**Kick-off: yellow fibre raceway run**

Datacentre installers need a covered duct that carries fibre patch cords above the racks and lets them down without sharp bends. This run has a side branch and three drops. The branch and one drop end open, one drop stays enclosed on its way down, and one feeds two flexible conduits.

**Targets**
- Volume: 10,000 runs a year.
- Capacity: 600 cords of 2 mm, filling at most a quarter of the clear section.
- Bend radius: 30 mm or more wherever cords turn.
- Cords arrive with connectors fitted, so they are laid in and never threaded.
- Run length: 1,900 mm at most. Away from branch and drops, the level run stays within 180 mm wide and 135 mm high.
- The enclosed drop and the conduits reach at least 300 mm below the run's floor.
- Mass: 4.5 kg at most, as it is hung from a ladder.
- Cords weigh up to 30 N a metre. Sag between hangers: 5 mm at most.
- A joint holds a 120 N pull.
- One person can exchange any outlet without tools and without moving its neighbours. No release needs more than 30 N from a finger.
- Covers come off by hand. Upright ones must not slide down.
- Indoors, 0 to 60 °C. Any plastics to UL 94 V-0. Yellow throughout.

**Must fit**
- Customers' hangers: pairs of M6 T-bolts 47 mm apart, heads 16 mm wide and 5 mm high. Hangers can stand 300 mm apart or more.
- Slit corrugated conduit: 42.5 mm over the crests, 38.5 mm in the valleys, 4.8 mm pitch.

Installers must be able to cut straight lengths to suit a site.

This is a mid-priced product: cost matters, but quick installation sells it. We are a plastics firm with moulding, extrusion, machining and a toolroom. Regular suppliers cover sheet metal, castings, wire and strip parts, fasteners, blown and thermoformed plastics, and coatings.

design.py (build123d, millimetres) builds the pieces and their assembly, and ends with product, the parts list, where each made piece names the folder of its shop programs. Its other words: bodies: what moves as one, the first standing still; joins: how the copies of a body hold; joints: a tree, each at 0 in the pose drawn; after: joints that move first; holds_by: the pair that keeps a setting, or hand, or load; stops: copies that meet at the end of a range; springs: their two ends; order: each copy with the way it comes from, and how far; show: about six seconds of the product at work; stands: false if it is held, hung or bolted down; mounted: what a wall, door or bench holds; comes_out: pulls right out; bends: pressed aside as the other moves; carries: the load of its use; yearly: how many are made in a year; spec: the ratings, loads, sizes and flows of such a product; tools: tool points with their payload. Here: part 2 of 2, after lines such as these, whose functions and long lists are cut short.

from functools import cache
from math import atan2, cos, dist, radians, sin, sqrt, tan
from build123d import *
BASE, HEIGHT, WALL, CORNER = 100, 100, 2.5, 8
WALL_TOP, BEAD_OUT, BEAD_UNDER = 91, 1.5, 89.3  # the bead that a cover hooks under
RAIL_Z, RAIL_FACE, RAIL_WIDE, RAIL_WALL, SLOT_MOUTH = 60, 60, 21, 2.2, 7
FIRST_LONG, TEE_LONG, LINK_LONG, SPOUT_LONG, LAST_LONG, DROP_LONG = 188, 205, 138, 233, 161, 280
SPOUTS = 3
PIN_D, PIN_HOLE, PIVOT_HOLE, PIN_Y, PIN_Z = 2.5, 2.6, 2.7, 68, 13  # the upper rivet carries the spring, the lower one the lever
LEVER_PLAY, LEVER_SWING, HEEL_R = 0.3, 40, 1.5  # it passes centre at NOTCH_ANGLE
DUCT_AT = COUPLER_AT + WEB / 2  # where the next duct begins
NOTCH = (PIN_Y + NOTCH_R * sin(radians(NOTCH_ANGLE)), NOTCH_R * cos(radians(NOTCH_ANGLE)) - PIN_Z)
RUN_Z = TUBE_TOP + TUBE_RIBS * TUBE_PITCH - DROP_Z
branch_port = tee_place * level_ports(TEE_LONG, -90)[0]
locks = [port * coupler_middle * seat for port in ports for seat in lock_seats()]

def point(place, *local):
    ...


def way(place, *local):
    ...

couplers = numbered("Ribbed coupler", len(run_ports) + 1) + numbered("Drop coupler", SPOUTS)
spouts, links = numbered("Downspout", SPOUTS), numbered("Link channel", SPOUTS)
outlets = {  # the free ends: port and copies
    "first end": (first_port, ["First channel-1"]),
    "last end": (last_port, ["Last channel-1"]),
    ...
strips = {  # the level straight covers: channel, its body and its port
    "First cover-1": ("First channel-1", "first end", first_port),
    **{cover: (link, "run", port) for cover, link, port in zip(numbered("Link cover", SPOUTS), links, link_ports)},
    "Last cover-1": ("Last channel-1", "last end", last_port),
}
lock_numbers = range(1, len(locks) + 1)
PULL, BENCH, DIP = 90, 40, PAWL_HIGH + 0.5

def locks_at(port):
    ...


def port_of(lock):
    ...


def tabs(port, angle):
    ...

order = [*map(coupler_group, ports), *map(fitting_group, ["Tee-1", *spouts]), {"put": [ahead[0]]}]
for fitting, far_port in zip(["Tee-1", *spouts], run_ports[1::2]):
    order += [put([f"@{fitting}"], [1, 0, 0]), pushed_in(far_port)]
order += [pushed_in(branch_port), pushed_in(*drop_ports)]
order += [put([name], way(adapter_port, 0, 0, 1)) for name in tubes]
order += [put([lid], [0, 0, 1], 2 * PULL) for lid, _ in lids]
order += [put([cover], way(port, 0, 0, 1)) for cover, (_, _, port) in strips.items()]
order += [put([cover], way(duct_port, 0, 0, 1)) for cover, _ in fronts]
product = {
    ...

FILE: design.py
    "joints": [
        *[{"name": f"tab {n}", "type": "hinge", "on": "run", "moves": f"lever {n}", "range": [0, LEVER_SWING],
           "at": point(lock, 0, PIN_Y, -PIN_Z), "axis": way(lock, 1, 0, 0), "holds_by": [f"Grip spring-{n}", f"Release lever-{n}"]}
          for n, lock in zip(lock_numbers, locks)],
        *[{"name": name, "type": "slide", "on": "run", "moves": name, "range": [0, PULL], "comes_out": True, "after": tabs(port, LEVER_SWING),
           "at": point(port, DUCT_AT, 0, RAIL_Z), "axis": way(port, 1, 0, 0), "holds_by": [f"Release lever-{locks_at(port)[0]}", copies[0]]}
          for name, (port, copies) in outlets.items()],
        *[{"name": cover.lower(), "type": "slide", "on": body, "moves": cover.lower(), "range": [0, PULL], "comes_out": True,
           "at": point(port, DUCT_AT, 0, WALL_TOP), "axis": way(port, 0, 0, 1), "holds_by": [cover, piece]}
          for cover, (piece, body, port) in strips.items()],
    ],
    "bends": [[cover, piece] for cover, (piece, _, _) in strips.items()],
    "stops": [{"joint": f"tab {n}", "at": angle, "between": [f"Release lever-{n}", couplers[port_of(n)]]}
              for n in lock_numbers for angle in (0, LEVER_SWING)],
    "springs": [{"copy": f"Grip spring-{n}", "from": ["run", point(lock, 0, PIN_Y, PIN_Z)], "to": [f"lever {n}", point(lock, 0, *NOTCH)]}
                for n, lock in zip(lock_numbers, locks)],
    "order": order,
    "show": [
        {"move": {cover.lower(): PULL for cover in strips}, "seconds": 1},
        {"move": {tab: angle for port, _ in outlets.values() for tab, angle in tabs(port, LEVER_SWING).items()}, "seconds": 0.5},
        {"move": {name: PULL for name in outlets}, "seconds": 1.5},
        {"move": {name: 0 for name in outlets}, "seconds": 1.5},
        {"move": {tab: 0 for port, _ in outlets.values() for tab in tabs(port, 0)}, "seconds": 0.5},
        {"move": {cover.lower(): 0 for cover in strips}, "seconds": 1},
    ],
    "stands": False,
    # Brackets hold the lower T-slots. An end is unbolted before it slides, and the drop's foot is tied to a rack
    "mounted": ["First channel-1", *links, "Last channel-1"],
    "carries": [{"on": ["Tee-1", *spouts], "newtons": 50}],  # the whole run's cords at 30 N a metre, all put on the fittings
    "spec": {
        "size": [FIRST_LONG + TEE_LONG + SPOUTS * (LINK_LONG + SPOUT_LONG) + LAST_LONG, None, RUN_Z + HEIGHT],
        "mates": [],
        "swap": {"pull": [0, -1, 0], "grip": "Trumpet-1", "release": f"tab {locks_at(branch_port)[0]}", "tools": False},
        "loads": [{"on": "Drop channel-1", "newtons": 150, "way": [0, 0, -1]}],  # a joint's rated pull-out
    },
}
